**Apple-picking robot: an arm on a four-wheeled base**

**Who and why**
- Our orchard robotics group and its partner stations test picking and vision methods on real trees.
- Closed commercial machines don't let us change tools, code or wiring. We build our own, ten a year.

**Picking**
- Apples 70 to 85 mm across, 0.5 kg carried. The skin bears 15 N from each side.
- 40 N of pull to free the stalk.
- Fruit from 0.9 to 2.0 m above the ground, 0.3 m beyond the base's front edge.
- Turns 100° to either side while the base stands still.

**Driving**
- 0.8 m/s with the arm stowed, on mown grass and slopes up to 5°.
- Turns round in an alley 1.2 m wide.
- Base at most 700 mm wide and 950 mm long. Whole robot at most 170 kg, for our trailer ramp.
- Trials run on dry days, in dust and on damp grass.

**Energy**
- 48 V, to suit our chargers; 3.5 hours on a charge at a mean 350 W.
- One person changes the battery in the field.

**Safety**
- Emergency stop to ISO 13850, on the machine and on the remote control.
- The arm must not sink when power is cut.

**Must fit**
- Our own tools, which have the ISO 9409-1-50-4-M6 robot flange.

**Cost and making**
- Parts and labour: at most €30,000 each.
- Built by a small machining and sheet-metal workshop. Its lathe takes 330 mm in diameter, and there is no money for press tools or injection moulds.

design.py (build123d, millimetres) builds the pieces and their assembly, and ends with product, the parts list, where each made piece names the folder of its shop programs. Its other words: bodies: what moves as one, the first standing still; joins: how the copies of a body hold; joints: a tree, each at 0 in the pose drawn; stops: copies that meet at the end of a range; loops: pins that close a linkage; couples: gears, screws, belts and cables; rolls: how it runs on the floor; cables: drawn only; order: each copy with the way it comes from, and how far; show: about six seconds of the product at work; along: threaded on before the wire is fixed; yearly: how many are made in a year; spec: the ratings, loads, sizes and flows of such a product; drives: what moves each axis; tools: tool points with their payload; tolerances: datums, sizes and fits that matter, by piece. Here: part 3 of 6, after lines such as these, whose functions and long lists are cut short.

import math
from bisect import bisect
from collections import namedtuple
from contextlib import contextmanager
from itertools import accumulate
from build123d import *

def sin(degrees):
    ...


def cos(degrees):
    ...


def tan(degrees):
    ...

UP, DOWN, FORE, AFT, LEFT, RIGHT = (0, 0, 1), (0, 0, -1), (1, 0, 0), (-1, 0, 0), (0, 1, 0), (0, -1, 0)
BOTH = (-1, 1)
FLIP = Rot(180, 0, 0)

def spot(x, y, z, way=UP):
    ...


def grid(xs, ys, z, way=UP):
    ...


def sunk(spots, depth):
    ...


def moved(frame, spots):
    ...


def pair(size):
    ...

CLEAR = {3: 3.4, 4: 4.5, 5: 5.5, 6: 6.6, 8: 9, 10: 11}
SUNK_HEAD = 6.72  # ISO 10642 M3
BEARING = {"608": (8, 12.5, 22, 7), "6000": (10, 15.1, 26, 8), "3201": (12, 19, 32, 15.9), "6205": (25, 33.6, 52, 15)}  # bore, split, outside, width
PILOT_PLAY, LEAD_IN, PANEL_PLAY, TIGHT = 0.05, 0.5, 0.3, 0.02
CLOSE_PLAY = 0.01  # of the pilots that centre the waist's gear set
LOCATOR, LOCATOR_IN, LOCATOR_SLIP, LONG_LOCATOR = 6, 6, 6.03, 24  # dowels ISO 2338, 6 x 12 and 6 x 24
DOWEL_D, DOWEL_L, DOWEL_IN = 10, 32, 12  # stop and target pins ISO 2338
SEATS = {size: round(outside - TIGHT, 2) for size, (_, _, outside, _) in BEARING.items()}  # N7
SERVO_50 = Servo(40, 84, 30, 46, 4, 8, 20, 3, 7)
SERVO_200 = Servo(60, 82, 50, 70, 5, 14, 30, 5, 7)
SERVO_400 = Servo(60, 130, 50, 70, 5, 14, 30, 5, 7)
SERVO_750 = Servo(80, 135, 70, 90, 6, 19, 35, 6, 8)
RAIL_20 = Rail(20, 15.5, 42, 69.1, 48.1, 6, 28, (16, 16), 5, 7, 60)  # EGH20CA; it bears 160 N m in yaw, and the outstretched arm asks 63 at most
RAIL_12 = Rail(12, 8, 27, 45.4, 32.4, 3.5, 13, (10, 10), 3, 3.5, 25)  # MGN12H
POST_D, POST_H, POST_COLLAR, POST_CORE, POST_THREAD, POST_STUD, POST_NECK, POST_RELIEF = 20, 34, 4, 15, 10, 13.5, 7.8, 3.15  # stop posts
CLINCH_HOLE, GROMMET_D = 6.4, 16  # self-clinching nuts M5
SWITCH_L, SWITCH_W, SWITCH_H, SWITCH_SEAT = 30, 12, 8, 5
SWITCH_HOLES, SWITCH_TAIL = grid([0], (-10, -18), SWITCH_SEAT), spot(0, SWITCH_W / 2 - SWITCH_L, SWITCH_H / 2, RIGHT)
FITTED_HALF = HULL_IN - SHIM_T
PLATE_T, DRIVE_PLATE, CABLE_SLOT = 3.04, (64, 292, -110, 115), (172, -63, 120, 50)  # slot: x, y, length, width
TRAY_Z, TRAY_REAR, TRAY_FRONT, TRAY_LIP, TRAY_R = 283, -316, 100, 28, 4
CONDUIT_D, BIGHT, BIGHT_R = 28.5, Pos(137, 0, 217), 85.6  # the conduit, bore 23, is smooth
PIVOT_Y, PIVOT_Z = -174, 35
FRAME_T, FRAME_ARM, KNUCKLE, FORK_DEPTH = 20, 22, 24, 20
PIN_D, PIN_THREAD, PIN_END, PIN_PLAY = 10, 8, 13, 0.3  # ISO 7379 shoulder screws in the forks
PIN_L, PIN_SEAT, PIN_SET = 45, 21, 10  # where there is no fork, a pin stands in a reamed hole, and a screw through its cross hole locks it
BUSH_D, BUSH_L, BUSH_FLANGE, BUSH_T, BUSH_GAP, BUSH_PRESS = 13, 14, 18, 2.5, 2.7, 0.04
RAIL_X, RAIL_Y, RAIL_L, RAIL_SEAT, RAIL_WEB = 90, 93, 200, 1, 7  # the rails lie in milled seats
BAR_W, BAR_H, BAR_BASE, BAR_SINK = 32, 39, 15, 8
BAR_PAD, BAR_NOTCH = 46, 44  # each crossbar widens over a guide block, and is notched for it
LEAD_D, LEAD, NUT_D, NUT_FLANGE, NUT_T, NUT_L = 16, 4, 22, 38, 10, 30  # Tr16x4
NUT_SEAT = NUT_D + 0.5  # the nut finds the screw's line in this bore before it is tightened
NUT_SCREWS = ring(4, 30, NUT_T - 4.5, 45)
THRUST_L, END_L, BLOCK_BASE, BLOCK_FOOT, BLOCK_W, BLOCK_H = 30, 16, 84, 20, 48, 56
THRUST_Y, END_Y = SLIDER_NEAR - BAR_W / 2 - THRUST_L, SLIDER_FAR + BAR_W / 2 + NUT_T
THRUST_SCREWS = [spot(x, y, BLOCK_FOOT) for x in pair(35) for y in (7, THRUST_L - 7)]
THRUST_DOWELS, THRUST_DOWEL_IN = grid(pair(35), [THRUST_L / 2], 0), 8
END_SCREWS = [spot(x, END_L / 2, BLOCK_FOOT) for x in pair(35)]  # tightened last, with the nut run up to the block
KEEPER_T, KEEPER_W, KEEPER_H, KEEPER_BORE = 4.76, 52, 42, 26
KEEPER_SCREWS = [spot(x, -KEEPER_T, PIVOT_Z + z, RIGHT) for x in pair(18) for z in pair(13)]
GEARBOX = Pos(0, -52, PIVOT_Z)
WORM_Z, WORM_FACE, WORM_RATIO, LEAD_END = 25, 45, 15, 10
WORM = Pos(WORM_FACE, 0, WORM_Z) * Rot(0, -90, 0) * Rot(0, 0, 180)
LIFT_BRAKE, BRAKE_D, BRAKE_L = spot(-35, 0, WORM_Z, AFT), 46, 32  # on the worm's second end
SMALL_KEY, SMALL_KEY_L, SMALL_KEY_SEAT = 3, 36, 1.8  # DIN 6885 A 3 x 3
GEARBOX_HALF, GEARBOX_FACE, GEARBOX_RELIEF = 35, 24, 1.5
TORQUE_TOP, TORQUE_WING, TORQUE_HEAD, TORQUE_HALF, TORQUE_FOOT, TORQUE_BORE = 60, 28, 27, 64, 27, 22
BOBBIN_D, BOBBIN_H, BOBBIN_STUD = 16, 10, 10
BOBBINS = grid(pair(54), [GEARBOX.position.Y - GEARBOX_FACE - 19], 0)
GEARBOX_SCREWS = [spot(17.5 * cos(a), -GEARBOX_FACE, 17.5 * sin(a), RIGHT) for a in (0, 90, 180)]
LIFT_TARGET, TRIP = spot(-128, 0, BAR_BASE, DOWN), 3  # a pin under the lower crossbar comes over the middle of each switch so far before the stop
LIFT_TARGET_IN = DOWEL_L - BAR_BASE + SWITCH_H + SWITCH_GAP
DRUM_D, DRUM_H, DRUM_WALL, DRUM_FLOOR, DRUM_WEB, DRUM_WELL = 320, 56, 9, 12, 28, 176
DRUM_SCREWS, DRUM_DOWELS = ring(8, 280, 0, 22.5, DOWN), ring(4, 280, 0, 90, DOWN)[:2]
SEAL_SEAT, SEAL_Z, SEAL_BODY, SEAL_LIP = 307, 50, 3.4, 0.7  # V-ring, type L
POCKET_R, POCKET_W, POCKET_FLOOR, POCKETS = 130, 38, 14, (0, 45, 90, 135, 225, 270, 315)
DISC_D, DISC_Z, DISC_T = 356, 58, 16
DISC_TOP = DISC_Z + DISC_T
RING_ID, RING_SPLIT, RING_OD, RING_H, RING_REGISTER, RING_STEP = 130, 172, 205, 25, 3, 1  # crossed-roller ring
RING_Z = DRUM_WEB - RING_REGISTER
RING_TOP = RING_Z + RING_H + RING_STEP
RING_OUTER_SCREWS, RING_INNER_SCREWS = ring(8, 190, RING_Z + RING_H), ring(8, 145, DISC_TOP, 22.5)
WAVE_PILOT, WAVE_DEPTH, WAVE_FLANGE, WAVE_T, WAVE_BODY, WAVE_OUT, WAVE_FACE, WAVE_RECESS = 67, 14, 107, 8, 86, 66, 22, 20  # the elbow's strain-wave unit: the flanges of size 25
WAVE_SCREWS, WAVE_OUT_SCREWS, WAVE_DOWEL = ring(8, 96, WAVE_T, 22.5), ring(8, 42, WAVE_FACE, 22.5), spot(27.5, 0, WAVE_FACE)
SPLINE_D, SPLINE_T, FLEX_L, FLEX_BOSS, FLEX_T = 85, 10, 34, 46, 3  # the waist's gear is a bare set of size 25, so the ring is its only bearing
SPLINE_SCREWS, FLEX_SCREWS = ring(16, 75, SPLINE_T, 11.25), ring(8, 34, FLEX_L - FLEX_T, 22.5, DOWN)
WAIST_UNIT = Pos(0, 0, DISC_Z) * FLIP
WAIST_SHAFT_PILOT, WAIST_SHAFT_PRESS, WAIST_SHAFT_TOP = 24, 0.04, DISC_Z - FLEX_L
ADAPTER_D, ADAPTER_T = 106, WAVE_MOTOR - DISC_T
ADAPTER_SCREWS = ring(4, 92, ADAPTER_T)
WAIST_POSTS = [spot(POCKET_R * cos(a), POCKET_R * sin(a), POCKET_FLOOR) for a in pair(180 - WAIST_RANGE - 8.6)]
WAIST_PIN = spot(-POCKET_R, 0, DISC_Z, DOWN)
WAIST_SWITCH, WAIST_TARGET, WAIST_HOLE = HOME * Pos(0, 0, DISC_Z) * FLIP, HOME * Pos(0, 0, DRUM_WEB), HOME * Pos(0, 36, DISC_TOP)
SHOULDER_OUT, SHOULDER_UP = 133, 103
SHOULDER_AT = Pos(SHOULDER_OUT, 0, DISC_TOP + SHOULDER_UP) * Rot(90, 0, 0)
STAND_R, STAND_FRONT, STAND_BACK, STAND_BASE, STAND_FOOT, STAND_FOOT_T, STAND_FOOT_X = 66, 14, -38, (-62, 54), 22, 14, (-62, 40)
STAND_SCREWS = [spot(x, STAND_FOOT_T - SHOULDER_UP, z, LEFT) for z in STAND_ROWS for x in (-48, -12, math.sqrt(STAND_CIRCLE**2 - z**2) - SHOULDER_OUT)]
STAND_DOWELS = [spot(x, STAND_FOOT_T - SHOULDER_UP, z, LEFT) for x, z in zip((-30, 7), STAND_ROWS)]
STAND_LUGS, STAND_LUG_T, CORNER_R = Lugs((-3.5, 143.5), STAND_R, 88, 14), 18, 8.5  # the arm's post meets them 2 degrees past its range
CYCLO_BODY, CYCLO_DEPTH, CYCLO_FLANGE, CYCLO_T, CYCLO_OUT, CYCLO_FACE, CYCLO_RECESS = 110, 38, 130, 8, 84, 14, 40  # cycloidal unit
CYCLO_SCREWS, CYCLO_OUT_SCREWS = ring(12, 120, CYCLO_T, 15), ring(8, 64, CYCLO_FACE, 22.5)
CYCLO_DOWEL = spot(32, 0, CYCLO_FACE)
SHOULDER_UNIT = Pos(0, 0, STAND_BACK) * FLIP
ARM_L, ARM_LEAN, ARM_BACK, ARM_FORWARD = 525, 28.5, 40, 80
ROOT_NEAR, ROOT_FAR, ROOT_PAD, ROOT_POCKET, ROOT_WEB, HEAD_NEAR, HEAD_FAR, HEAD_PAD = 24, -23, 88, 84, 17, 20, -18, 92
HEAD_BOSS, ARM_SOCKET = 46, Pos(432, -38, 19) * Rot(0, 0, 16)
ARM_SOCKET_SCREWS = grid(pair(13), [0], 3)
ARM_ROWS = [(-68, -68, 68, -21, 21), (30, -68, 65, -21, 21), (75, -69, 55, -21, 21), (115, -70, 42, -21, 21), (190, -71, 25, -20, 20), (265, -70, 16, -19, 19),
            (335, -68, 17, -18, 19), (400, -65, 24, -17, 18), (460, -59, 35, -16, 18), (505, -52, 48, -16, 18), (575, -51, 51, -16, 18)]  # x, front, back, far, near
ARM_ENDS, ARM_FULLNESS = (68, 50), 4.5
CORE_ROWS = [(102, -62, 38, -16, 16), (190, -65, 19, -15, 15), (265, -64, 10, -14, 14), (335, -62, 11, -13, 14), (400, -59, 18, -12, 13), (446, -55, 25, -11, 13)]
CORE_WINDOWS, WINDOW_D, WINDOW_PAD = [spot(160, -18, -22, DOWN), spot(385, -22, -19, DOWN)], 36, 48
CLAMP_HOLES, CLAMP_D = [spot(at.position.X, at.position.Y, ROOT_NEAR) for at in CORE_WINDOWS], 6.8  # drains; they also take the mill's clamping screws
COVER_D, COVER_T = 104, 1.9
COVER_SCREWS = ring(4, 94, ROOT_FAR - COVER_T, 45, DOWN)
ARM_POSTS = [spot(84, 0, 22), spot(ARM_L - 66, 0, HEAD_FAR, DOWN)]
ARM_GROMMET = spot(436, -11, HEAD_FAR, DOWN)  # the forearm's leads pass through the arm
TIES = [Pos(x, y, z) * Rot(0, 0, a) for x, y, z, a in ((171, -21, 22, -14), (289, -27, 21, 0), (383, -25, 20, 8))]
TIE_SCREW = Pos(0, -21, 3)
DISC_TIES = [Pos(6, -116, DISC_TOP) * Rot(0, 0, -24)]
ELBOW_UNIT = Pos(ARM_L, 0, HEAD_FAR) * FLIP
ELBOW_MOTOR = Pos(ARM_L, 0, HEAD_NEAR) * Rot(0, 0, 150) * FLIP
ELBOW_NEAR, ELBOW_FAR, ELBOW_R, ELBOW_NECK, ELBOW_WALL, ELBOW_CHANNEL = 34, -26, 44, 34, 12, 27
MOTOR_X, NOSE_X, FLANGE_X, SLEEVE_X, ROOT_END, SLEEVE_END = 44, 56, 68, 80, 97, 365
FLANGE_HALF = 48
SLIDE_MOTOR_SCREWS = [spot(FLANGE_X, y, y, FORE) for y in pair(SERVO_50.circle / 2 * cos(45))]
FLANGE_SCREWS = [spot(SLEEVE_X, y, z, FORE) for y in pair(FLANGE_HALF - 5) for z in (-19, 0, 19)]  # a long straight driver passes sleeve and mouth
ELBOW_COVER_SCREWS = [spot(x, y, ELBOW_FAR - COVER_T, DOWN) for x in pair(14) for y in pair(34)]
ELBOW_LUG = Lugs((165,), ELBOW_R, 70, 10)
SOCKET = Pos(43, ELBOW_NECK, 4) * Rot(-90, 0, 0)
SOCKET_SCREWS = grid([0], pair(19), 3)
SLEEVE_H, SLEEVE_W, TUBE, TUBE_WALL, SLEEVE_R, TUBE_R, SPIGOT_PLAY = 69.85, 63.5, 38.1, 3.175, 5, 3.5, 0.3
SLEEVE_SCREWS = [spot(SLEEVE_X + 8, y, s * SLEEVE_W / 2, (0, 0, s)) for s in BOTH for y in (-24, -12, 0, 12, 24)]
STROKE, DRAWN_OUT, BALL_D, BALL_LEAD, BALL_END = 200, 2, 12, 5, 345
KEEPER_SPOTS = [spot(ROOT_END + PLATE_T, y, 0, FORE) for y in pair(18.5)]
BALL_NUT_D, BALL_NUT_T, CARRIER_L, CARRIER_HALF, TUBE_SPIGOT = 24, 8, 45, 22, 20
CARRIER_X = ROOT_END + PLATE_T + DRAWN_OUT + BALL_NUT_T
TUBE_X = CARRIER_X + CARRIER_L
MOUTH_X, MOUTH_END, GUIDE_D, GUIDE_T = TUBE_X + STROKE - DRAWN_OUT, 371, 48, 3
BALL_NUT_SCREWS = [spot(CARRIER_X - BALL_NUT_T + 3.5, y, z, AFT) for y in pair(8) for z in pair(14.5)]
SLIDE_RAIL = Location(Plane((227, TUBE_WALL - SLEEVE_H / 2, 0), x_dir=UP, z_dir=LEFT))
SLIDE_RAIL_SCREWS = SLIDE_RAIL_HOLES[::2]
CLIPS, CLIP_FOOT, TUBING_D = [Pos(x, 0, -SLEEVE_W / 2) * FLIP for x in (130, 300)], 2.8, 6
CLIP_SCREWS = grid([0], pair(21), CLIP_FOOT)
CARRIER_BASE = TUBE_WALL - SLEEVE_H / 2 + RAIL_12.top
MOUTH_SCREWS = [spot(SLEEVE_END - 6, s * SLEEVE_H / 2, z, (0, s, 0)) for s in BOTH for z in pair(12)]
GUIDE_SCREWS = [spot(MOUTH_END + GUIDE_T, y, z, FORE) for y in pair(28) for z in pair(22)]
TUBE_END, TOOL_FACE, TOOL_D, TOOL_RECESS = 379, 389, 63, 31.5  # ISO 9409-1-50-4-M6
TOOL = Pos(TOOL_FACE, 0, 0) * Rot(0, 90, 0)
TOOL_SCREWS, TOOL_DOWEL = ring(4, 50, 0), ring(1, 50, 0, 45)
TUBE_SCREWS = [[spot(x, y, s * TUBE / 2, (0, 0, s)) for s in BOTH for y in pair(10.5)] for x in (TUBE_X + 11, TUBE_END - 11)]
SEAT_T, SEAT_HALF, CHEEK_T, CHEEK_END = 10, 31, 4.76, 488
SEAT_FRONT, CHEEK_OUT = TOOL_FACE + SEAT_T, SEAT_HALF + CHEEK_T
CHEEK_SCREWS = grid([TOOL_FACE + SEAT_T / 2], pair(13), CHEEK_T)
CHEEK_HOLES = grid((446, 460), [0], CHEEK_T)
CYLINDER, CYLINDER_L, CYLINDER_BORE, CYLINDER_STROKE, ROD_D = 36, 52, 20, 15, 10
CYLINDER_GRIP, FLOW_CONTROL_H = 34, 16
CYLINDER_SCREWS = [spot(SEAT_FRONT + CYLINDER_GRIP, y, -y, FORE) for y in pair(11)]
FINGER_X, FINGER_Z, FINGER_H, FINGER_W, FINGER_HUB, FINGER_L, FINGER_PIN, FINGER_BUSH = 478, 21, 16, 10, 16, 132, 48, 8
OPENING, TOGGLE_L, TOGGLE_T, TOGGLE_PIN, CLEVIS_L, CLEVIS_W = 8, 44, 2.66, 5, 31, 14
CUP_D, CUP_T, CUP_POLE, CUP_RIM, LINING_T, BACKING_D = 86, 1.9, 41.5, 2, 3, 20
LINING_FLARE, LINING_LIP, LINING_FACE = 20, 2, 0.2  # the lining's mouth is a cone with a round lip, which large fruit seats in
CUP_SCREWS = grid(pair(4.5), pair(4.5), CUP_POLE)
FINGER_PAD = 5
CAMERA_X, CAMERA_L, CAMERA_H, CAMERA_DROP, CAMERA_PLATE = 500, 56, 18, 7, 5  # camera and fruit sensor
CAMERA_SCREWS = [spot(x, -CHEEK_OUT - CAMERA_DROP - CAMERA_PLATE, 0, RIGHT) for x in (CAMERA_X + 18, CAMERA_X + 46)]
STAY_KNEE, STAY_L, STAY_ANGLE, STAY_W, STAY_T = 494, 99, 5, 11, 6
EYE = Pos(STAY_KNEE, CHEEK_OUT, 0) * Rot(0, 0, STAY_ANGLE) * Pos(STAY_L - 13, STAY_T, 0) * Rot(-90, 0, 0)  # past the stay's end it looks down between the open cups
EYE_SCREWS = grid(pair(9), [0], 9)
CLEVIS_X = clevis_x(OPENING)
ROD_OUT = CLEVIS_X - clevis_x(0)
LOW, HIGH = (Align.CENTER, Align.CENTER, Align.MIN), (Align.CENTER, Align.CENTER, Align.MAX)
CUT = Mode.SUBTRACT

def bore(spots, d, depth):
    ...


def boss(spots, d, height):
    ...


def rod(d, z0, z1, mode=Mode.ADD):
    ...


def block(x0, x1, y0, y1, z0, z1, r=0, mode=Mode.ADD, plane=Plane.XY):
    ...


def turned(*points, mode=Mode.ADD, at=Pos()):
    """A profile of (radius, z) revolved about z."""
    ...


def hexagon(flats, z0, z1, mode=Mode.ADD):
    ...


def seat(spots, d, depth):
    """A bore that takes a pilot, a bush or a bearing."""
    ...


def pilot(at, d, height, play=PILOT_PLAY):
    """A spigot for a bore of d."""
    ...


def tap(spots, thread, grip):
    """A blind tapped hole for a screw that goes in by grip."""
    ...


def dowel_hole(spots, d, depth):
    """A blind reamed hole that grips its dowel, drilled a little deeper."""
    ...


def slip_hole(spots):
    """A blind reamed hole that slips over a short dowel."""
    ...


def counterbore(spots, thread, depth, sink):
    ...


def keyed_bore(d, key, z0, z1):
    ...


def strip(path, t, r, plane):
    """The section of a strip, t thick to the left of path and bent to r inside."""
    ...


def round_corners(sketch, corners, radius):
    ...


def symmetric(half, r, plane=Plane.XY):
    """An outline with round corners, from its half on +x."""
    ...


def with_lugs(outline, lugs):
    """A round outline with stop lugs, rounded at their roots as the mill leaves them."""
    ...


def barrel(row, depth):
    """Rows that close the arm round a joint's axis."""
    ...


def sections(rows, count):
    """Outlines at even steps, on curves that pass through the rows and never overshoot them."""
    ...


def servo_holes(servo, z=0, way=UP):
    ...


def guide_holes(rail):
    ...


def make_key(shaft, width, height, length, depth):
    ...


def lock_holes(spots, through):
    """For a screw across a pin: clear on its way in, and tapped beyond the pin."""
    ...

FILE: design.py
BAR_SCREWS = [Pos(s * RAIL_X, 0, BAR_BASE + BAR_H - BAR_SINK - RAIL_20.top) * at for s in BOTH for at in guide_holes(RAIL_20)]

LEAD_NUT = Pos(0, BAR_W / 2, PIVOT_Z) * Rot(-90, 0, 0)


def bar_locks(frame_half):
    return [spot(x, BAR_W / 2, PIVOT_Z, LEFT) for x in pair(frame_half - FRAME_ARM - BUSH_GAP - PIN_SET)]


def make_crossbar(frame_half, driven):
    half, ramp = frame_half - FRAME_ARM - BUSH_GAP, (BAR_PAD - BAR_W) / 2
    side = [(-BAR_PAD / 2 - ramp, BAR_W / 2), (-BAR_PAD / 2, BAR_PAD / 2), (BAR_PAD / 2, BAR_PAD / 2), (BAR_PAD / 2 + ramp, BAR_W / 2)]
    edge = [(-half, BAR_W / 2), *[(at + x, y) for at in pair(RAIL_X) for x, y in side], (half, BAR_W / 2)]
    with BuildPart() as bar:
        with BuildSketch(Plane.XY.offset(BAR_BASE)) as outline:
            Polygon(*[(x, -y) for x, y in edge], *edge[::-1], align=None)
            fillet(outline.vertices().filter_by_position(Axis.X, 1 - half, half - 1), CORNER_R)
            chamfer([v for v in outline.vertices() if abs(v.X) > half - 1], LEAD_IN)
        extrude(amount=BAR_H)
        for x in pair(RAIL_X):
            block(x - BAR_NOTCH / 2, x + BAR_NOTCH / 2, -BAR_PAD, BAR_PAD, BAR_BASE, RAIL_20.top - RAIL_SEAT, mode=CUT)
        counterbore(sunk(BAR_SCREWS, -BAR_SINK), RAIL_20.thread, BAR_H, BAR_SINK)
        ends = [spot(s * half, 0, PIVOT_Z, (s, 0, 0)) for s in BOTH]
        bore(ends, PIN_D, PIN_SEAT)
        bore(ends, PIN_D - 0.3, PIN_SEAT + 1)
        lock_holes(bar_locks(frame_half), BAR_W)
        if driven:
            seat([LEAD_NUT], NUT_SEAT, BAR_W)
            tap(moved(LEAD_NUT, sunk(NUT_SCREWS, NUT_SCREWS[0].position.Z)), 4, 8.5)
            dowel_hole([LIFT_TARGET], DOWEL_D, LIFT_TARGET_IN)
    return bar.part


def make_bearing_block(length, screws, size, mouth, depth):
    side = [(BLOCK_BASE / 2, 0), (BLOCK_BASE / 2, BLOCK_FOOT), (BLOCK_W / 2, BLOCK_FOOT), (BLOCK_W / 2, BLOCK_H)]
    with BuildPart() as housing:
        with BuildSketch(Plane.XZ) as outline:
            Polygon(*side, *[(-x, z) for x, z in side[::-1]], align=None)
            round_corners(outline, [(s * side[k][0], side[k][1]) for s in BOTH for k in (2, 3)], 5)
        extrude(amount=-length)
        seat([mouth], SEATS[size], depth)
        bore([mouth], BEARING[size][2] - 5, length)
        bore(screws, CLEAR[6], BLOCK_FOOT)
    return housing.part


def make_thrust_block():
    with BuildPart() as housing:
        add(make_bearing_block(THRUST_L, THRUST_SCREWS, "3201", spot(0, 0, PIVOT_Z, RIGHT), BEARING["3201"][3]))
        tap(sunk(KEEPER_SCREWS, KEEPER_T), 5, 11.5)
        bore(sunk(THRUST_DOWELS, -BLOCK_FOOT), LOCATOR_SLIP, BLOCK_FOOT)
    return housing.part


def make_thrust_keeper():
    with BuildPart() as keeper:
        block(-KEEPER_W / 2, KEEPER_W / 2, PIVOT_Z - KEEPER_H / 2, PIVOT_Z + KEEPER_H / 2, 0, KEEPER_T, 5, plane=Plane.XZ)
        bore([spot(0, -KEEPER_T, PIVOT_Z, RIGHT)], KEEPER_BORE, KEEPER_T)
        bore(KEEPER_SCREWS, CLEAR[5], KEEPER_T)
    return keeper.part


def make_end_block():
    return make_bearing_block(END_L, END_SCREWS, "6000", spot(0, END_L, PIVOT_Z, LEFT), END_L - END_SHOULDER)


END_SHOULDER = 3
END_BEARING_Y = END_Y + END_SHOULDER


def make_lead_screw():
    """Tr16x4 with machined ends, along z; the thread is drawn plain."""
    with BuildPart() as screw:
        rod(LEAD_END, GEARBOX.position.Y - 23, THRUST_Y - 10)
        rod(BEARING["3201"][0], THRUST_Y - 10, THRUST_Y + BEARING["3201"][3])
        rod(LEAD_D, THRUST_Y + BEARING["3201"][3], END_BEARING_Y)
        rod(BEARING["6000"][0], END_BEARING_Y, END_BEARING_Y + 10)
        with Locations((0, 0, GEARBOX.position.Y)):
            add(make_key(LEAD_END, SMALL_KEY - TIGHT, SMALL_KEY, SMALL_KEY_L, SMALL_KEY_SEAT), mode=CUT)
    return screw.part


def make_lead_nut():
    with BuildPart() as nut:
        rod(NUT_FLANGE, 0, NUT_T)
        rod(NUT_D - PILOT_PLAY, -NUT_L, 0)
        rod(LEAD_D + 0.1, -NUT_L, NUT_T, CUT)
        bore(NUT_SCREWS, CLEAR[4], NUT_T)
        bore(sunk(NUT_SCREWS, -4.5), 7.4, 4.5)
    return nut.part


def make_worm_gearbox():
    with BuildPart() as case:
        block(-GEARBOX_HALF, GEARBOX_HALF, -PIVOT_Z, 48, -21, 21, 6, plane=Plane.XZ)
        boss([spot(0, -GEARBOX_FACE, 0, LEFT)], 45, 2 * GEARBOX_FACE)
        block(-30, 30, WORM_Z - 30, WORM_Z + 30, 33, WORM_FACE, 4, plane=Plane.YZ)
        bore([spot(0, 25, 0, LEFT)], 20.06, 50)
        bore([spot(0, 8.1, 0, LEFT)], 35, 16.2)
        inlet = [WORM * FLIP]
        bore(inlet, SERVO_200.spigot, 3)
        bore(inlet, 22.06, 33)
        bore(inlet, 16.06, 76)
        bore(sunk(inlet, 5.97), 30.06, 8.06)
        bore(moved(WORM, servo_holes(SERVO_200, 0, DOWN)), 5, 12)
        bore(GEARBOX_SCREWS, 5, 11)
    return case.part


def make_torque_arm():
    face = GEARBOX.position.Y - GEARBOX_FACE
    side = [(TORQUE_HALF, 0), (TORQUE_HALF, TORQUE_WING), (TORQUE_HEAD, TORQUE_WING), (TORQUE_HEAD, TORQUE_TOP)]
    with BuildPart() as arm:
        extrude(strip([(face - TORQUE_FOOT, BOBBIN_H), (face, BOBBIN_H), (face, TORQUE_TOP)], PLATE_T, TRAY_R, Plane.YZ), TORQUE_HALF, both=True)
        extrude(symmetric(side, 4, Plane.XZ.offset(-face)), TORQUE_FOOT, RIGHT, mode=Mode.INTERSECT)
        bore([spot(0, face, PIVOT_Z, LEFT)], TORQUE_BORE, PLATE_T)
        bore(moved(GEARBOX, sunk(GEARBOX_SCREWS, -PLATE_T)) + sunk(BOBBINS, -BOBBIN_H - PLATE_T), CLEAR[5] + 0.7, PLATE_T)
    return arm.part


def make_bobbin():
    with BuildPart() as bobbin:
        rod(BOBBIN_D, 0, BOBBIN_H)
        rod(5, -BOBBIN_STUD, BOBBIN_H + BOBBIN_STUD)
    return bobbin.part


def make_lift_brake():
    with BuildPart() as brake:
        turned((0, 0), (BRAKE_D / 2, 0), (BRAKE_D / 2, BRAKE_L - 2), (BRAKE_D / 2 - 2, BRAKE_L), (0, BRAKE_L), at=LIFT_BRAKE)
    return brake.part


def make_worm_wheel():
    with BuildPart() as wheel:
        rod(20, -25, 25)
        rod(33.6, -8, 8)
        keyed_bore(LEAD_END, 3, -25, 25)
    return wheel.part


def make_worm():
    with BuildPart() as worm:
        rod(22, 4, 32)
        rod(30, 6, 14)
        rod(16, 32, 75)
        keyed_bore(SERVO_200.shaft, SERVO_200.key, 4, 31)
    return worm.part


# ================================================================ Waist
def make_drum_blank():
    r, register = DRUM_D / 2, RING_OD / 2
    with BuildPart() as drum:
        turned((WAIST_SHAFT_PILOT / 2, 0), (r - 1, 0), (r, 1), (r, SEAL_Z), (SEAL_SEAT / 2, SEAL_Z), (SEAL_SEAT / 2, DRUM_H - LEAD_IN), (SEAL_SEAT / 2 - LEAD_IN, DRUM_H), (r - DRUM_WALL, DRUM_H),
               (r - DRUM_WALL, DRUM_WEB), (register + LEAD_IN, DRUM_WEB), (register, DRUM_WEB - LEAD_IN), (register, RING_Z),
               (DRUM_WELL / 2, RING_Z), (DRUM_WELL / 2, DRUM_FLOOR), (WAIST_SHAFT_PILOT / 2, DRUM_FLOOR))
    return drum.part


WAIST_SHAFT_SCREWS = moved(WAIST_UNIT, FLEX_SCREWS)


def make_drum():
    with BuildPart() as drum:
        add(make_drum_blank())
        with BuildSketch(Plane.XY.offset(POCKET_FLOOR)):
            for angle in POCKETS:
                with BuildLine(mode=Mode.PRIVATE) as middle:
                    CenterArc((0, 0), POCKET_R, angle - 9, 18)
                SlotArc(middle.edge(), POCKET_W)
        extrude(amount=DRUM_WEB - POCKET_FLOOR, mode=CUT)
        tap(sunk(RING_OUTER_SCREWS, RING_H), 6, 11.5)
        tap(DRUM_SCREWS, 6, 13)
        slip_hole(DRUM_DOWELS)
        bore(sunk(WAIST_SHAFT_SCREWS, WAIST_SHAFT_TOP + FLEX_T - DRUM_FLOOR), 6, DRUM_FLOOR)
        bore(WAIST_POSTS, POST_THREAD, POCKET_FLOOR)
        dowel_hole([WAIST_TARGET], DOWEL_D, DOWEL_IN)
    return drum.part


def make_waist_seal():
    """A V-ring, stretched on the drum. Its thin lip folds at the root and wipes the disc with some 20 N, a drag of 3 N m at most."""
    a, r, hinge, free = SEAL_SEAT / 2 - 0.3, DRUM_D / 2, SEAL_Z + SEAL_BODY, DISC_Z + 0.4
    with BuildPart() as seal:
        turned((a, SEAL_Z), (r, SEAL_Z), (r, hinge), (a + 2, hinge), (r, free - SEAL_LIP), (r - SEAL_LIP, free), (a, hinge + 0.4))
    return seal.part


def make_roller_ring_outer():
    a, b, mid = RING_SPLIT / 2 + 0.03, (RING_OD - TIGHT) / 2, RING_Z + RING_H / 2
    with BuildPart() as race:
        turned((a, RING_Z), (b, RING_Z), (b, RING_Z + RING_H), (a, RING_Z + RING_H), (a, mid + 3), (a + 3, mid), (a, mid - 3))
        counterbore(RING_OUTER_SCREWS, 6, RING_H, 6.5)
    return race.part


def make_roller_ring_inner():
    a, mid = RING_SPLIT / 2, RING_Z + RING_H / 2
    with BuildPart() as race:
        turned((RING_ID / 2, RING_Z + RING_STEP), (a, RING_Z + RING_STEP), (a, mid - 3), (a + 3, mid), (a, mid + 3), (a, RING_TOP), (RING_ID / 2, RING_TOP))
        bore(sunk(RING_INNER_SCREWS, DISC_TOP - RING_TOP), 6, RING_H)
    return race.part


def make_waist_shaft():
    with BuildPart() as shaft:
        rod(FLEX_BOSS, DRUM_FLOOR, WAIST_SHAFT_TOP)
        pilot(spot(0, 0, WAIST_SHAFT_TOP), WAVE_RECESS, FLEX_T - 0.5, CLOSE_PLAY)
        pilot(spot(0, 0, DRUM_FLOOR, DOWN), WAIST_SHAFT_PILOT, 6, -WAIST_SHAFT_PRESS)
        bore(sunk(WAIST_SHAFT_SCREWS, FLEX_T), CLEAR[6], WAIST_SHAFT_TOP - DRUM_FLOOR)
    return shaft.part


def make_disc():
    with BuildPart() as disc:
        r = DISC_D / 2
        turned((0, DISC_Z), (r, DISC_Z), (r, DISC_TOP - 1), (r - 1, DISC_TOP), (0, DISC_TOP))
        rod(RING_SPLIT - 4, RING_TOP, DISC_Z)
        pilot(spot(0, 0, RING_TOP, DOWN), RING_ID, 3, CLOSE_PLAY)
        rod(SPLINE_D + 25, RING_TOP - 3, DISC_Z, CUT)
        seat([spot(0, 0, DISC_Z, DOWN)], WAVE_PILOT, DISC_T)
        counterbore(RING_INNER_SCREWS, 6, DISC_TOP - RING_TOP, 6.5)
        tap(moved(WAIST_UNIT, sunk(SPLINE_SCREWS, SPLINE_T)), 4, 10)
        tap(moved(Pos(0, 0, DISC_TOP - ADAPTER_T), ADAPTER_SCREWS), 5, 9)
        bore(sunk(moved(SHOULDER_AT, STAND_SCREWS), STAND_FOOT_T), 8, DISC_T)
        dowel_hole(sunk(moved(SHOULDER_AT, STAND_DOWELS), STAND_FOOT_T), LOCATOR, LONG_LOCATOR - STAND_FOOT_T)
        dowel_hole([WAIST_PIN], DOWEL_D, DOWEL_IN)
        tap(sunk(moved(WAIST_SWITCH, SWITCH_HOLES), SWITCH_SEAT), 3, 7)
        bore([WAIST_HOLE], GROMMET_D, DISC_T)
        tap([at * Pos(0, TIE_SCREW.position.Y, 0) for at in DISC_TIES], 4, 7)
    return disc.part


def make_motor_adapter():
    with BuildPart() as adapter:
        r = ADAPTER_D / 2
        turned((0, 0), (r, 0), (r, ADAPTER_T - 1), (r - 1, ADAPTER_T), (0, ADAPTER_T))
        pilot(spot(0, 0, 0, DOWN), WAVE_PILOT, 1.6, CLOSE_PLAY)
        seat([spot(0, 0, ADAPTER_T)], SERVO_400.spigot, ADAPTER_T + 2)
        counterbore(ADAPTER_SCREWS, 5, ADAPTER_T, 6)
        tap(servo_holes(SERVO_400, ADAPTER_T), 5, 9)
    return adapter.part


# ================================================================ Shoulder and upper arm
def make_shoulder_bracket():
    base = -SHOULDER_UP
    with BuildSketch() as outline:
        with BuildLine():
            rear, front = (STAND_R * cos(183), STAND_R * sin(183)), (STAND_R * cos(-8), STAND_R * sin(-8))
            ThreePointArc(rear, (0, STAND_R), front)
            Polyline(front, (STAND_BASE[1], base), (STAND_BASE[0], base), (STAND_BASE[0], base + STAND_FOOT_T), rear)
        make_face()
    lugged = with_lugs(outline.sketch, STAND_LUGS)
    with BuildPart() as stand:
        extrude(Pos(0, 0, STAND_BACK) * outline.sketch, STAND_FRONT - STAND_BACK, UP)
        extrude(Pos(0, 0, STAND_BACK) * lugged, STAND_LUG_T, UP)
        block(*STAND_FOOT_X, base, base + STAND_FOOT_T, STAND_BACK - STAND_FOOT, STAND_FRONT + STAND_FOOT)
        seat([SHOULDER_UNIT], CYCLO_BODY, CYCLO_DEPTH + 1)
        seat([spot(0, 0, STAND_FRONT)], SERVO_750.spigot, STAND_FRONT - STAND_BACK)
        tap(moved(SHOULDER_UNIT, sunk(CYCLO_SCREWS, CYCLO_T)), 5, 8)
        bore(servo_holes(SERVO_750, STAND_FRONT), 6, STAND_FRONT - STAND_BACK - CYCLO_DEPTH - 1)
        bore(STAND_SCREWS, CLEAR[8], STAND_FOOT_T)
        bore(STAND_DOWELS, LOCATOR_SLIP, STAND_FOOT_T)
    return stand.part


def pad(at, d, stock):
    """A drafted boss that rises from the parting to a face of the upper arm."""
    height = abs(at.position.Z)
    turned((0, -height), (d / 2 + height * tan(2), -height), (d / 2 - stock * tan(2), stock), (0, stock), at=at)


ARM_PADS = [(spot(0, 0, ROOT_NEAR), ROOT_PAD), (spot(0, 0, ROOT_FAR, DOWN), COVER_D), (spot(ARM_L, 0, HEAD_BOSS), HEAD_PAD), (ELBOW_UNIT, WAVE_FLANGE),
            (ARM_POSTS[0], POST_D + 6), (ARM_POSTS[1], POST_D + 14), (ARM_GROMMET, GROMMET_D + 18), *[(at, WINDOW_PAD) for at in CORE_WINDOWS], *[(at * Pos(0, TIE_SCREW.position.Y, 0), 14) for at in TIES],
            *[(at, 12) for at in moved(ARM_SOCKET, sunk(ARM_SOCKET_SCREWS, 3))]]
ROOT_SCREWS = [spot(s.position.X, s.position.Y, ROOT_NEAR - ROOT_WEB, DOWN) for s in CYCLO_OUT_SCREWS]
ROOT_DOWEL = spot(CYCLO_DOWEL.position.X, 0, ROOT_NEAR)


def make_arm_body(stock=0):
    """The upper arm as it is moulded, before it is cored."""
    with BuildPart() as body:
        loft(sections(barrel(ARM_ROWS[0], ARM_ENDS[0]) + ARM_ROWS[1:-1] + barrel(ARM_ROWS[-1], -ARM_ENDS[1])[::-1], 40))
        for at, d in ARM_PADS:
            pad(at, d, stock)
    return body.part


def make_arm_core():
    with BuildPart() as core:
        loft(sections(CORE_ROWS, 16))
    return core.part


def make_upper_arm():
    with BuildPart() as arm:
        add(make_arm_body())
        add(make_arm_core(), mode=CUT)
        pilot(spot(0, 0, ROOT_NEAR), CYCLO_RECESS, 3)
        bore([spot(0, 0, ROOT_FAR, DOWN)], ROOT_POCKET, ROOT_NEAR - ROOT_WEB - ROOT_FAR)
        bore(ROOT_SCREWS, CLEAR[8], ROOT_WEB)
        dowel_hole([ROOT_DOWEL], LOCATOR, LOCATOR_IN)
        tap(sunk(COVER_SCREWS, COVER_T), 4, 8)
        seat([ELBOW_UNIT], WAVE_PILOT, WAVE_DEPTH + 2)
        half = SERVO_400.frame / 2 + 1
        block(-half, half, -half, half, 0, HEAD_BOSS - HEAD_NEAR, 5, CUT, Plane(ELBOW_MOTOR * FLIP))
        seat([spot(ARM_L, 0, HEAD_NEAR)], SERVO_400.spigot, HEAD_NEAR - HEAD_FAR)
        tap(moved(ELBOW_UNIT, sunk(WAVE_SCREWS, WAVE_T)), 5, 8)
        tap(moved(ELBOW_MOTOR, servo_holes(SERVO_400, 0, DOWN)), 5, 9)
        tap(ARM_POSTS, POST_THREAD, POST_STUD)
        bore([ARM_GROMMET], GROMMET_D, ROOT_NEAR - HEAD_FAR)
        bore(CORE_WINDOWS, WINDOW_D, 16)
        bore(CLAMP_HOLES, CLAMP_D, 16)
        bore([at * Pos(0, TIE_SCREW.position.Y, 0) for at in TIES], 4, 14)
        bore(moved(ARM_SOCKET, sunk(ARM_SOCKET_SCREWS, 3)), 3, 12)
    return arm.part


def make_arm_cover():
    with BuildPart() as cover:
        rod(COVER_D, ROOT_FAR - COVER_T, ROOT_FAR)
        bore(COVER_SCREWS, CLEAR[4], COVER_T)
    return cover.part


def make_blanking_plug():
    with BuildPart() as plug:
        r = WINDOW_D / 2
        turned((r - 1.5, 0), (r - 1.5, -6), (r - 0.5, -6), (r + 0.02, -5), (r + 0.02, 0), (r + 3, 0), (r + 2, 1.6), (0, 1.6), (0, 0))
    return plug.part


TIE_EYE = Pos(0, 0, CONDUIT_D / 2 + 3) * Rot(0, 90, 0)


def make_mount_tie():
    """A cable tie with a screw eye, drawn shut round the conduit."""
    y = TIE_SCREW.position.Y
    with BuildPart() as tie:
        block(-4.5, 4.5, y - 5, 0, 0, TIE_SCREW.position.Z, 2)
        turned((0, -2.2), (CONDUIT_D / 2 + 2, -2.2), (CONDUIT_D / 2 + 2, 2.2), (0, 2.2), at=TIE_EYE)
        bore([TIE_EYE * Pos(0, 0, 5)], CONDUIT_D + 1, 10)
        bore([TIE_SCREW], CLEAR[4], TIE_SCREW.position.Z)
    return tie.part


# ================================================================ Elbow and forearm
def elbow_outline():
    with BuildSketch() as outline:
        Circle(ELBOW_R)
        Rectangle(FLANGE_X, 2 * ELBOW_NECK, align=(Align.MIN, Align.CENTER))
        with Locations((NOSE_X, 0)):
            Rectangle(FLANGE_X - NOSE_X, 2 * FLANGE_HALF, align=(Align.MIN, Align.CENTER))
        round_corners(outline, [(x, y) for x in (math.sqrt(ELBOW_R**2 - ELBOW_NECK**2), NOSE_X) for y in pair(ELBOW_NECK)], CORNER_R)
    return outline.sketch


ELBOW_SCREWS = [spot(s.position.X, s.position.Y, ELBOW_NEAR - ELBOW_WALL, DOWN) for s in WAVE_OUT_SCREWS]
ELBOW_DOWEL, ELBOW_SINK = spot(WAVE_DOWEL.position.X, 0, ELBOW_NEAR), 6.6
COUPLING_X, COUPLING_L, COUPLING_D, KEY_HOLE = MOTOR_X + 10, 22, 19, 4.5
CLAMP_X, CLAMP_Y = (COUPLING_X + 4, COUPLING_X + COUPLING_L - 4), 6.5  # the coupling's two clamping screws, each behind a hole for its key


def make_elbow_housing():
    outline = with_lugs(elbow_outline(), ELBOW_LUG)
    with BuildPart() as housing:
        extrude(Pos(0, 0, ELBOW_FAR) * outline, ELBOW_NEAR - ELBOW_FAR, UP)
        pilot(spot(0, 0, ELBOW_NEAR), WAVE_RECESS, 3)
        block(-2 * ELBOW_R, MOTOR_X, -ELBOW_CHANNEL, ELBOW_CHANNEL, ELBOW_FAR, ELBOW_NEAR - ELBOW_WALL, CORNER_R, CUT)
        counterbore(ELBOW_SCREWS, 8, ELBOW_WALL, ELBOW_SINK)
        dowel_hole([ELBOW_DOWEL], LOCATOR, LOCATOR_IN)
        bore([spot(FLANGE_X, 0, 0, FORE)], SERVO_50.spigot, FLANGE_X - MOTOR_X)
        counterbore(SLIDE_MOTOR_SCREWS, 4, FLANGE_X - MOTOR_X, 10)
        bore(sunk(FLANGE_SCREWS, SLEEVE_X - FLANGE_X), 4, FLANGE_X - NOSE_X + 3)
        tap(sunk(ELBOW_COVER_SCREWS, COVER_T), 4, 6)
        tap(moved(SOCKET, sunk(SOCKET_SCREWS, 3)), 3, 3)
        bore([spot(CLAMP_X[0], CLAMP_Y, ELBOW_FAR, DOWN)], KEY_HOLE, -ELBOW_FAR)
    return housing.part


def make_elbow_cover():
    with BuildPart() as cover:
        extrude(Pos(0, 0, ELBOW_FAR - COVER_T) * elbow_outline(), COVER_T, UP)
        block(-2 * ELBOW_R, 17, -14, 14, ELBOW_FAR - COVER_T, ELBOW_FAR, 3, CUT)  # for the motor's plugs
        bore(ELBOW_COVER_SCREWS, CLEAR[4], COVER_T)
    return cover.part


def make_lead_socket():
    with BuildPart() as socket:
        block(-5, 5, -23, 23, 0, 3, 2)
        block(-8, 6, -15, 15, 1, 19, 2)
        boss([spot(-8, y, 13, AFT) for y in pair(7)], 11, 12)
        bore(SOCKET_SCREWS, CLEAR[3], 3)
    return socket.part


def make_lead_joiner():
    """The encoder lead's plug and socket, in a saddle; the lead is drawn in one length, past it"""
    with BuildPart() as joiner:
        block(-17, 17, -4, 4, 0, 3, 2)
        block(-9, 9, -7, 7, 1, 16, 3)
        bore(ARM_SOCKET_SCREWS, CLEAR[3], 3)
    return joiner.part


def along_x(x0, x1, half_y, half_z, r=0, mode=Mode.ADD):
    block(-half_y, half_y, -half_z, half_z, x0, x1, r, mode, Plane.YZ)


def sleeve_spigot(x0, x1):
    along_x(x0, x1, SLEEVE_H / 2 - TUBE_WALL - SPIGOT_PLAY / 2, SLEEVE_W / 2 - TUBE_WALL - SPIGOT_PLAY / 2, 3)


def tube_spigot(x0, x1):
    along_x(x0, x1, TUBE / 2 - TUBE_WALL - SPIGOT_PLAY / 2, TUBE / 2 - TUBE_WALL - SPIGOT_PLAY / 2, 2)


def make_root_flange():
    outside, width = SEATS["608"], BEARING["608"][3]
    with BuildPart() as flange:
        along_x(FLANGE_X, SLEEVE_X, FLANGE_HALF, SLEEVE_W / 2 + 1, 4)
        sleeve_spigot(SLEEVE_X, ROOT_END)
        pilot(spot(FLANGE_X, 0, 0, AFT), SERVO_50.spigot, 2)
        front = [spot(ROOT_END, 0, 0, FORE)]
        seat(front, outside, 2 * width)
        bore(front, 18, ROOT_END - FLANGE_X)
        bore([spot(FLANGE_X - 2, 0, 0, AFT)], 24, 13)
        bore([spot(CLAMP_X[1], CLAMP_Y, -SLEEVE_W / 2 - 1, DOWN)], KEY_HOLE, SLEEVE_W / 2 + 1)
        bore(FLANGE_SCREWS, CLEAR[4], SLEEVE_X - FLANGE_X)
        tap(sunk(KEEPER_SPOTS, PLATE_T), 3, 5)
        tap(sunk(SLEEVE_SCREWS, TUBE_WALL), 4, 7)
    return flange.part


def make_bearing_keeper():
    with BuildPart() as keeper:
        along_x(ROOT_END, ROOT_END + PLATE_T, 23, 16, 3)
        bore([spot(ROOT_END + PLATE_T, 0, 0, FORE)], 18, PLATE_T)
        bore(KEEPER_SPOTS, CLEAR[3], PLATE_T)
    return keeper.part


def make_coupling():
    with BuildPart() as coupling:
        rod(COUPLING_D, 0, COUPLING_L)
        rod(SERVO_50.shaft, 0, COUPLING_L, CUT)
        for z in (8, 10.6, 13.2):
            turned((6, z), (COUPLING_D, z), (COUPLING_D, z + 0.8), (6, z + 0.8), mode=CUT)
        bore([spot(COUPLING_D / 2, CLAMP_Y, x - COUPLING_X, FORE) for x in CLAMP_X], KEY_HOLE, 6)  # the heads of its screws lie sunk here
    return coupling.part


def make_ball_screw():
    """12 x 5 with one machined end, along z; the track is drawn plain."""
    with BuildPart() as screw:
        rod(BEARING["608"][0], COUPLING_X + 12, ROOT_END)
        rod(BALL_D, ROOT_END, BALL_END)
    return screw.part


def make_ball_nut():
    with BuildPart() as nut:
        along_x(CARRIER_X - BALL_NUT_T, CARRIER_X, 14, 20, 6)
        boss([spot(CARRIER_X, 0, 0, FORE)], BALL_NUT_D - PILOT_PLAY, 28)
        bore([spot(CARRIER_X - BALL_NUT_T, 0, 0, AFT)], BALL_D + 0.06, 40)
        bore(BALL_NUT_SCREWS, CLEAR[3], BALL_NUT_T)
        bore(sunk(BALL_NUT_SCREWS, -3.5), 6, 3.5)
    return nut.part


BLOCK_X = TUBE_X - 1 - RAIL_12.block_l / 2  # the carrier meets the mouth plate before its guide block does
SLIDE_BLOCK = SLIDE_RAIL * Pos(0, BLOCK_X - SLIDE_RAIL.position.X, 0)
CARRIER_SCREWS = [spot(BLOCK_X + x, CARRIER_BASE + 5, z, LEFT) for x in pair(RAIL_12.holes[1]) for z in pair(RAIL_12.holes[0])]

def make_nut_carrier():
    with BuildPart() as carrier:
        block(CARRIER_BASE, TUBE / 2, -CARRIER_HALF, CARRIER_HALF, CARRIER_X, TUBE_X, 2, plane=Plane.YZ)
        tube_spigot(TUBE_X, TUBE_X + TUBE_SPIGOT)
        rear = [spot(CARRIER_X, 0, 0, AFT)]
        seat(rear, BALL_NUT_D, 30)
        bore(rear, BALL_D + 2, CARRIER_L + TUBE_SPIGOT)
        tap(sunk(BALL_NUT_SCREWS, BALL_NUT_T - 3.5), 3, 5.5)
        counterbore([spot(s.position.X, TUBE / 2, s.position.Z, LEFT) for s in CARRIER_SCREWS], 3, TUBE / 2 - CARRIER_BASE, TUBE / 2 - CARRIER_SCREWS[0].position.Y)
        tap(sunk(TUBE_SCREWS[0], TUBE_WALL), 3, 7)
    return carrier.part


def make_sleeve():
    with BuildPart() as sleeve:
        along_x(SLEEVE_X, SLEEVE_END, SLEEVE_H / 2, SLEEVE_W / 2, SLEEVE_R)
        along_x(SLEEVE_X, SLEEVE_END, SLEEVE_H / 2 - TUBE_WALL, SLEEVE_W / 2 - TUBE_WALL, SLEEVE_R - TUBE_WALL, CUT)
        bore(SLEEVE_SCREWS + MOUTH_SCREWS + sunk(moved(SLIDE_RAIL, SLIDE_RAIL_SCREWS), -TUBE_WALL), CLEAR[4], TUBE_WALL)
        bore([at * s for at in CLIPS for s in sunk(CLIP_SCREWS, CLIP_FOOT)], 3, TUBE_WALL)
    return sleeve.part


def make_saddle_clip():
    with BuildPart() as clip:
        block(-4, 4, -25, 25, 0, CLIP_FOOT, 2)
        block(-4, 4, -17, 17, 0, TUBING_D + 2)
        block(-4, 4, -15, 15, 0, TUBING_D, mode=CUT)
        bore(CLIP_SCREWS, CLEAR[3], CLIP_FOOT)
    return clip.part


def make_inner_tube():
    with BuildPart() as tube:
        along_x(TUBE_X, TUBE_END, TUBE / 2, TUBE / 2, TUBE_R)
        along_x(TUBE_X, TUBE_END, TUBE / 2 - TUBE_WALL, TUBE / 2 - TUBE_WALL, TUBE_R - TUBE_WALL, CUT)
        for screws in TUBE_SCREWS:
            bore(screws, CLEAR[3], TUBE_WALL)
            with Locations(*screws):
                Cone(1.5, SUNK_HEAD / 2, SUNK_HEAD / 2 - 1.5, align=HIGH, mode=CUT)
    return tube.part


def make_mouth_plate():
    with BuildPart() as mouth:
        along_x(SLEEVE_END, MOUTH_END, SLEEVE_H / 2 + 1.5, SLEEVE_W / 2 + 1.5, 6)
        sleeve_spigot(MOUTH_X, SLEEVE_END)
        along_x(MOUTH_X, MOUTH_END, GUIDE_D / 2 - 3, GUIDE_D / 2 - 3, 5, CUT)
        tap(sunk(MOUTH_SCREWS, TUBE_WALL), 4, 5)
        tap(sunk(GUIDE_SCREWS, GUIDE_T), 3, 5)
    return mouth.part


def make_guide_bush():
    with BuildPart() as bush:
        along_x(MOUTH_END, MOUTH_END + GUIDE_T, 33, 28, 5)
        along_x(MOUTH_X + 2, MOUTH_END, GUIDE_D / 2 - 3.05, GUIDE_D / 2 - 3.05, 5)
        along_x(MOUTH_X, MOUTH_END + GUIDE_T, TUBE / 2 + 0.15, TUBE / 2 + 0.15, 3.3, CUT)
        bore(GUIDE_SCREWS, CLEAR[3], GUIDE_T)
    return bush.part


def make_tool_flange():
    """ISO 9409-1-50-4-M6."""
    thickness = TOOL_FACE - TUBE_END
    with BuildPart() as flange:
        boss([spot(TUBE_END, 0, 0, FORE)], TOOL_D, thickness)
        tube_spigot(TUBE_END - TUBE_SPIGOT, TUBE_END)
        seat([TOOL], TOOL_RECESS, 6)
        bore(moved(TOOL, TOOL_SCREWS), 6, thickness)
        dowel_hole(moved(TOOL, TOOL_DOWEL), 6, 6)
        tap(sunk(TUBE_SCREWS[1], TUBE_WALL), 3, 7)
    return flange.part


# ================================================================ Gripper
CHEEKS = [Pos(0, s * SEAT_HALF, 0) * Rot(-90 * s, 0, 0) for s in BOTH]  # lower, upper
FINGER_PIVOTS = grid([FINGER_X], pair(FINGER_Z), CHEEK_T)


def make_gripper_seat():
    with BuildPart() as plate:
        along_x(TOOL_FACE, SEAT_FRONT, SEAT_HALF, SEAT_HALF + 1, 10)
        pilot(TOOL * FLIP, TOOL_RECESS, 4)
        bore(sunk(moved(TOOL, TOOL_SCREWS), -SEAT_T), CLEAR[6], SEAT_T)
        bore(sunk(moved(TOOL, TOOL_DOWEL), -SEAT_T), 6.1, SEAT_T)
        tap([spot(SEAT_FRONT, s.position.Y, s.position.Z, FORE) for s in CYLINDER_SCREWS], 4, 6)
        tap([at * s for at in CHEEKS for s in sunk(CHEEK_SCREWS, CHEEK_T)], 4, 7.3)
    return plate.part


def make_cheek():
    side = [(TOOL_FACE, 20), (TOOL_FACE + 14, 20), (TOOL_FACE + 30, 9), (FINGER_X - 20, 9), (FINGER_X - 8, FINGER_Z + 8), (CHEEK_END, FINGER_Z + 8)]
    with BuildPart() as cheek:
        with BuildSketch() as outline:
            Polygon(*side, *[(x, -y) for x, y in side[::-1]], align=None)
            round_corners(outline, [(x, s * y) for x, y in side[1:] for s in BOTH], 6)
        extrude(amount=CHEEK_T, dir=UP)
        bore(CHEEK_SCREWS, CLEAR[4], CHEEK_T)
        bore(CHEEK_HOLES, 3, CHEEK_T)
        bore(FINGER_PIVOTS, 5.2, CHEEK_T)
    return cheek.part


PISTON_X, PISTON_T = SEAT_FRONT + 12, 10
AIR_PORTS = [spot(x, -6, -CYLINDER / 2, DOWN) for x in (SEAT_FRONT + 12, SEAT_FRONT + 40)]


def make_air_cylinder():
    with BuildPart() as case:
        along_x(SEAT_FRONT, SEAT_FRONT + CYLINDER_L, CYLINDER / 2, CYLINDER / 2, 2.5)
        bore(AIR_PORTS, 5, 5)
        bore([spot(PISTON_X, 0, 0, AFT)], CYLINDER_BORE + 0.06, PISTON_T + CYLINDER_STROKE)
        bore([spot(SEAT_FRONT + CYLINDER_L, 0, 0, FORE)], ROD_D + 0.06, 20)
        counterbore(sunk(CYLINDER_SCREWS, CYLINDER_GRIP - CYLINDER_L), 4, CYLINDER_L, CYLINDER_L - CYLINDER_GRIP)
    return case.part


def make_flow_control():
    """It meters the air that leaves its port, and is set so that the stroke takes half a second. The needle's knob swivels with the body."""
    with BuildPart() as control:
        rod(5, -3.5, 0)
        hexagon(8, 0, 3)
        rod(10, 3, FLOW_CONTROL_H)
        boss([spot(0, 0, 9, LEFT)], 5, 11)
        boss([spot(0, 11, 9, LEFT)], 7, 4)
    return control.part


def make_piston():
    with BuildPart() as piston:
        start = [spot(PISTON_X + ROD_OUT, 0, 0, FORE)]
        boss(start, CYLINDER_BORE, PISTON_T)
        boss(start, ROD_D, CLEVIS_X - CLEVIS_L - PISTON_X - ROD_OUT)
        boss([spot(CLEVIS_X - CLEVIS_L, 0, 0, FORE)], 6, 10)
    return piston.part


def make_clevis():
    with BuildPart() as clevis:
        with BuildSketch(Plane.XZ):
            Circle(CLEVIS_W / 2)
            Rectangle(CLEVIS_L, CLEVIS_W, align=(Align.MAX, Align.CENTER))
        extrude(amount=FINGER_H / 2, both=True)
        bore([spot(0, FINGER_H / 2, 0, LEFT)], 4, FINGER_H)
        tap([spot(-CLEVIS_L, 0, 0, AFT)], 6, 10)
    return clevis.part


CUP_AT = Pos(FINGER_L, 0, -FINGER_Z)  # in the finger's frame


def make_finger():
    """It turns about y; z points away from the fruit."""
    inside = CUP_D / 2 + 0.6
    with BuildPart() as finger:
        with BuildSketch(Plane.XZ) as outline:
            with Locations((FINGER_L, -FINGER_Z)):
                Circle(inside + FINGER_PAD)
            with Locations((FINGER_L + 11, -FINGER_W / 2)):
                Rectangle(FINGER_L, CUP_POLE + FINGER_PAD - FINGER_Z + FINGER_W / 2, align=(Align.MAX, Align.MIN), mode=Mode.INTERSECT)
            Rectangle(FINGER_L - 30, FINGER_W, align=(Align.MIN, Align.CENTER))
            Circle(FINGER_HUB / 2)
            with Locations((FINGER_L, -FINGER_Z)):
                Circle(inside, mode=CUT)
            with Locations((FINGER_L + 11, CUP_POLE - FINGER_Z)):
                Rectangle(30, FINGER_PAD - 1.5, align=(Align.MAX, Align.MIN))
            outer = (FINGER_L - math.sqrt((inside + FINGER_PAD) ** 2 - (FINGER_Z + FINGER_W / 2) ** 2), FINGER_W / 2)
            round_corners(outline, [outer, (6, 5), (6, -5)], 6)
        extrude(amount=FINGER_H / 2, both=True)
        bore([spot(0, FINGER_H / 2, 0, LEFT)], FINGER_BUSH, FINGER_H)
        bore([spot(FINGER_PIN, FINGER_H / 2, 0, LEFT)], 4, FINGER_H)
        bore(moved(CUP_AT, sunk(CUP_SCREWS, -FINGER_PAD)), CLEAR[3], FINGER_PAD)
    return finger.part


def make_finger_bush():
    a, b, step = 2.6, (FINGER_BUSH - 0.05) / 2, FINGER_H / 2 + 0.1
    with BuildPart() as bush:
        turned((a, 0), (b - 0.4, 0), (b, 0.4), (b, step), (6, step), (6, SEAT_HALF), (a, SEAT_HALF))
    return bush.part


def make_toggle_link():
    with BuildPart() as link:
        with BuildSketch():
            SlotCenterPoint((TOGGLE_L / 2, 0), (TOGGLE_L, 0), 11)
        extrude(amount=TOGGLE_T)
        bore(grid((0, TOGGLE_L), [0], TOGGLE_T), TOGGLE_PIN, TOGGLE_T)
    return link.part


def bowl(radius, pole, rim, mode=Mode.ADD):
    """A ball's slice between its rim and the flat at its pole."""
    with BuildSketch(Plane.XZ) as profile:
        Circle(radius)
        with Locations((0, rim)):
            Rectangle(radius, pole - rim, align=(Align.MIN, Align.MIN), mode=Mode.INTERSECT)
    revolve(profile.sketch, Axis.Z, mode=mode)


def make_cup():
    with BuildPart() as cup:
        bowl(CUP_D / 2, CUP_POLE, CUP_RIM)
        bowl(CUP_D / 2 - CUP_T, CUP_POLE - CUP_T, CUP_RIM, CUT)
        bore(CUP_SCREWS, CLEAR[3], CUP_T)
    return cup.part


def make_cup_backing():
    with BuildPart() as backing:
        rod(BACKING_D, CUP_POLE - CUP_T - PLATE_T, CUP_POLE - CUP_T)
        bore(sunk(CUP_SCREWS, CUP_T), 3, PLATE_T)
    return backing.part


def make_cup_lining():
    inside, pole = CUP_D / 2 - CUP_T, CUP_POLE - CUP_T - PLATE_T - 0.5
    hollow = inside - LINING_T
    r, z = hollow * cos(LINING_FLARE), hollow * sin(LINING_FLARE)
    mouth = r + (z - LINING_FACE) * tan(LINING_FLARE)
    with BuildPart() as lining:
        bowl(inside, pole, CUP_RIM)
        rod(CUP_D, LINING_FACE, CUP_RIM)
        bowl(hollow, pole - LINING_T, z, CUT)
        turned((0, LINING_FACE), (mouth, LINING_FACE), (r, z), (0, z), mode=CUT)
        fillet(lining.edges().group_by(Axis.Z)[0].sort_by(SortBy.RADIUS)[0], LINING_LIP)
    return lining.part


def make_camera_bracket():
    top, low = -CHEEK_OUT, -CHEEK_OUT - CAMERA_DROP - CAMERA_PLATE
    with BuildPart() as bracket:
        block(CHEEK_HOLES[0].position.X - 7, CAMERA_X + CAMERA_L + 10, low, low + CAMERA_PLATE, -9, 9)
        block(CHEEK_HOLES[0].position.X - 7, CHEEK_HOLES[1].position.X + 12, low, top, -9, 9)
        bore([spot(s.position.X, low, 0, RIGHT) for s in CHEEK_HOLES], CLEAR[3], top - low)
        bore(CAMERA_SCREWS, CLEAR[3], CAMERA_PLATE)
    return bracket.part


def make_camera():
    low = -CHEEK_OUT - CAMERA_DROP
    with BuildPart() as camera:
        block(low, low + CAMERA_H, -CAMERA_H / 2, CAMERA_H / 2, CAMERA_X, CAMERA_X + CAMERA_L, 3, plane=Plane.YZ)
        lens = [spot(CAMERA_X + CAMERA_L, low + CAMERA_H / 2, 0, FORE)]
        boss(lens, 16, 14)
        bore(sunk(lens, -14), 11, 2)
        bore(sunk(CAMERA_SCREWS, CAMERA_PLATE), 3, 6)
    return camera.part


def make_sensor_stay():
    path = [(CHEEK_HOLES[0].position.X - 6, CHEEK_OUT), (STAY_KNEE, CHEEK_OUT), (STAY_KNEE + STAY_L * cos(STAY_ANGLE), CHEEK_OUT + STAY_L * sin(STAY_ANGLE))]
    with BuildPart() as stay:
        extrude(strip(path, STAY_T, 20, Plane.XY), STAY_W / 2, both=True)
        bore([spot(s.position.X, CHEEK_OUT + STAY_T, 0, LEFT) for s in CHEEK_HOLES], CLEAR[3], STAY_T)
        bore(moved(EYE, sunk(EYE_SCREWS, 9)), 3, STAY_T)
    return stay.part


def make_fruit_sensor():
    with BuildPart() as sensor:
        block(-16, 20, -5.5, 5.5, 0, 9, 2)
        boss([spot(-16, 0, 4.5, AFT)], 8, 10)
        bore(EYE_SCREWS, CLEAR[3], 9)
        bore([spot(16.5, 0, 0, DOWN)], 4, 0.5)  # lens
    return sensor.part


# ================================================================ Where each copy goes, in the order of assembly
PLACES, BODIES, JOINS, STEPS = {}, {"chassis": []}, [], [[]]
STANDARD = {"Cap": "ISO4762", "Button": "ISO7380", "Countersunk": "ISO10642", "Set": "ISO4026"}


def heading(frame, way):
    return [round(v, 6) for v in (frame * Pos(*way)).position - frame.position]


def point(frame, x=0, y=0, z=0):
    return [round(v, 4) for v in (frame * Pos(x, y, z)).position]


def copy(name, body, at):
    PLACES.setdefault(name, []).append(at)
    BODIES.setdefault(body, []).append(f"{name}-{len(PLACES[name])}")
    return BODIES[body][-1]


def step(copies, frame, way, travel):
    STEPS[-1].append({"put": copies, "from": heading(frame, way), "travel": travel})


def then(frame, way, travel):
    """The last step comes round a corner: a second straight move, further out."""
    last = STEPS[-1][-1]
    first, length = last.pop("from"), last.pop("travel")
    last["path"] = [[v * length for v in first], [v * travel for v in heading(frame, way)]]


def put(name, body, at, way=UP, travel=60):
    new = copy(name, body, at)
    step([new], at, way, travel)
    return new


def put_unit(frame, way, travel, *parts):
    """The parts of one bought unit, each as (name, body, place)."""
    copies = [copy(*part) for part in parts]
    step(copies, frame, way, travel)
    return copies


def fasten(kind, d, length, body, spots, beyond=8):
    by_way, lock = {}, ", thread lock" * (length <= 2.5 * d)  # short screws stretch too little to stay tight
    for at in spots:
        by_way.setdefault(tuple(heading(at, UP)), []).append(copy(f"{kind} screw M{d}x{length}{lock}", body, at))
    for way, copies in by_way.items():
        step(copies, Pos(), way, length + beyond)


def join(a, b, how):
    JOINS.append([a, b, how])


@contextmanager
def aside(name, frame, way, travel):
    """What is built on the bench first, and then goes in as one."""
    STEPS.append([])
    yield
    steps = STEPS.pop()
    STEPS[-1].append({"group": name, "steps": steps})
    step([f"@{name}"], frame, way, travel)


def put_bearing(size, at, way, housing, shaft, travel=40):
    return put_unit(at, way, travel, (f"Bearing {size} outer ring", housing, at), (f"Bearing {size} inner ring", shaft, at))


def put_servo(name, servo, at, body, rotor, travel=60):
    parts = put_unit(at, DOWN, travel, (name, body, at), (f"{name} rotor", rotor, at))
    if servo is not SERVO_50:
        fasten("Cap", servo.thread, 20 if servo is SERVO_750 else 16, body, moved(at, servo_holes(servo, -servo.flange, DOWN)))
    return parts


def put_clinch_nuts(spots, sheet):
    """Pressed into the back of a sheet, behind each of its screws' holes."""
    for at in spots:
        join(put("Clinch nut M5", "chassis", at * Pos(0, 0, -PLATE_T) * FLIP, UP, 8), sheet, "press")


def put_nuts(d, spots):
    for at in spots:
        put(f"Lock nut M{d}", "chassis", at, UP, 15)


def put_posts(spots, body):
    for at in spots:
        post = put("Stop post", body, at)
        join(put("Post cap", body, at), post, "press")


def put_dowels(spots, body, plate, length=2 * LOCATOR_IN, deep=LOCATOR_IN):
    for at in spots:
        join(put(f"Dowel {LOCATOR}x{length}", body, at * Pos(0, 0, -deep), UP, deep + 9), plate, "press")


def put_shim(x, side, z):
    put("Shim", "chassis", Location(Plane((x, side * FITTED_HALF, z), x_dir=(-side, 0, 0), z_dir=(0, side, 0))), LEFT, 130)
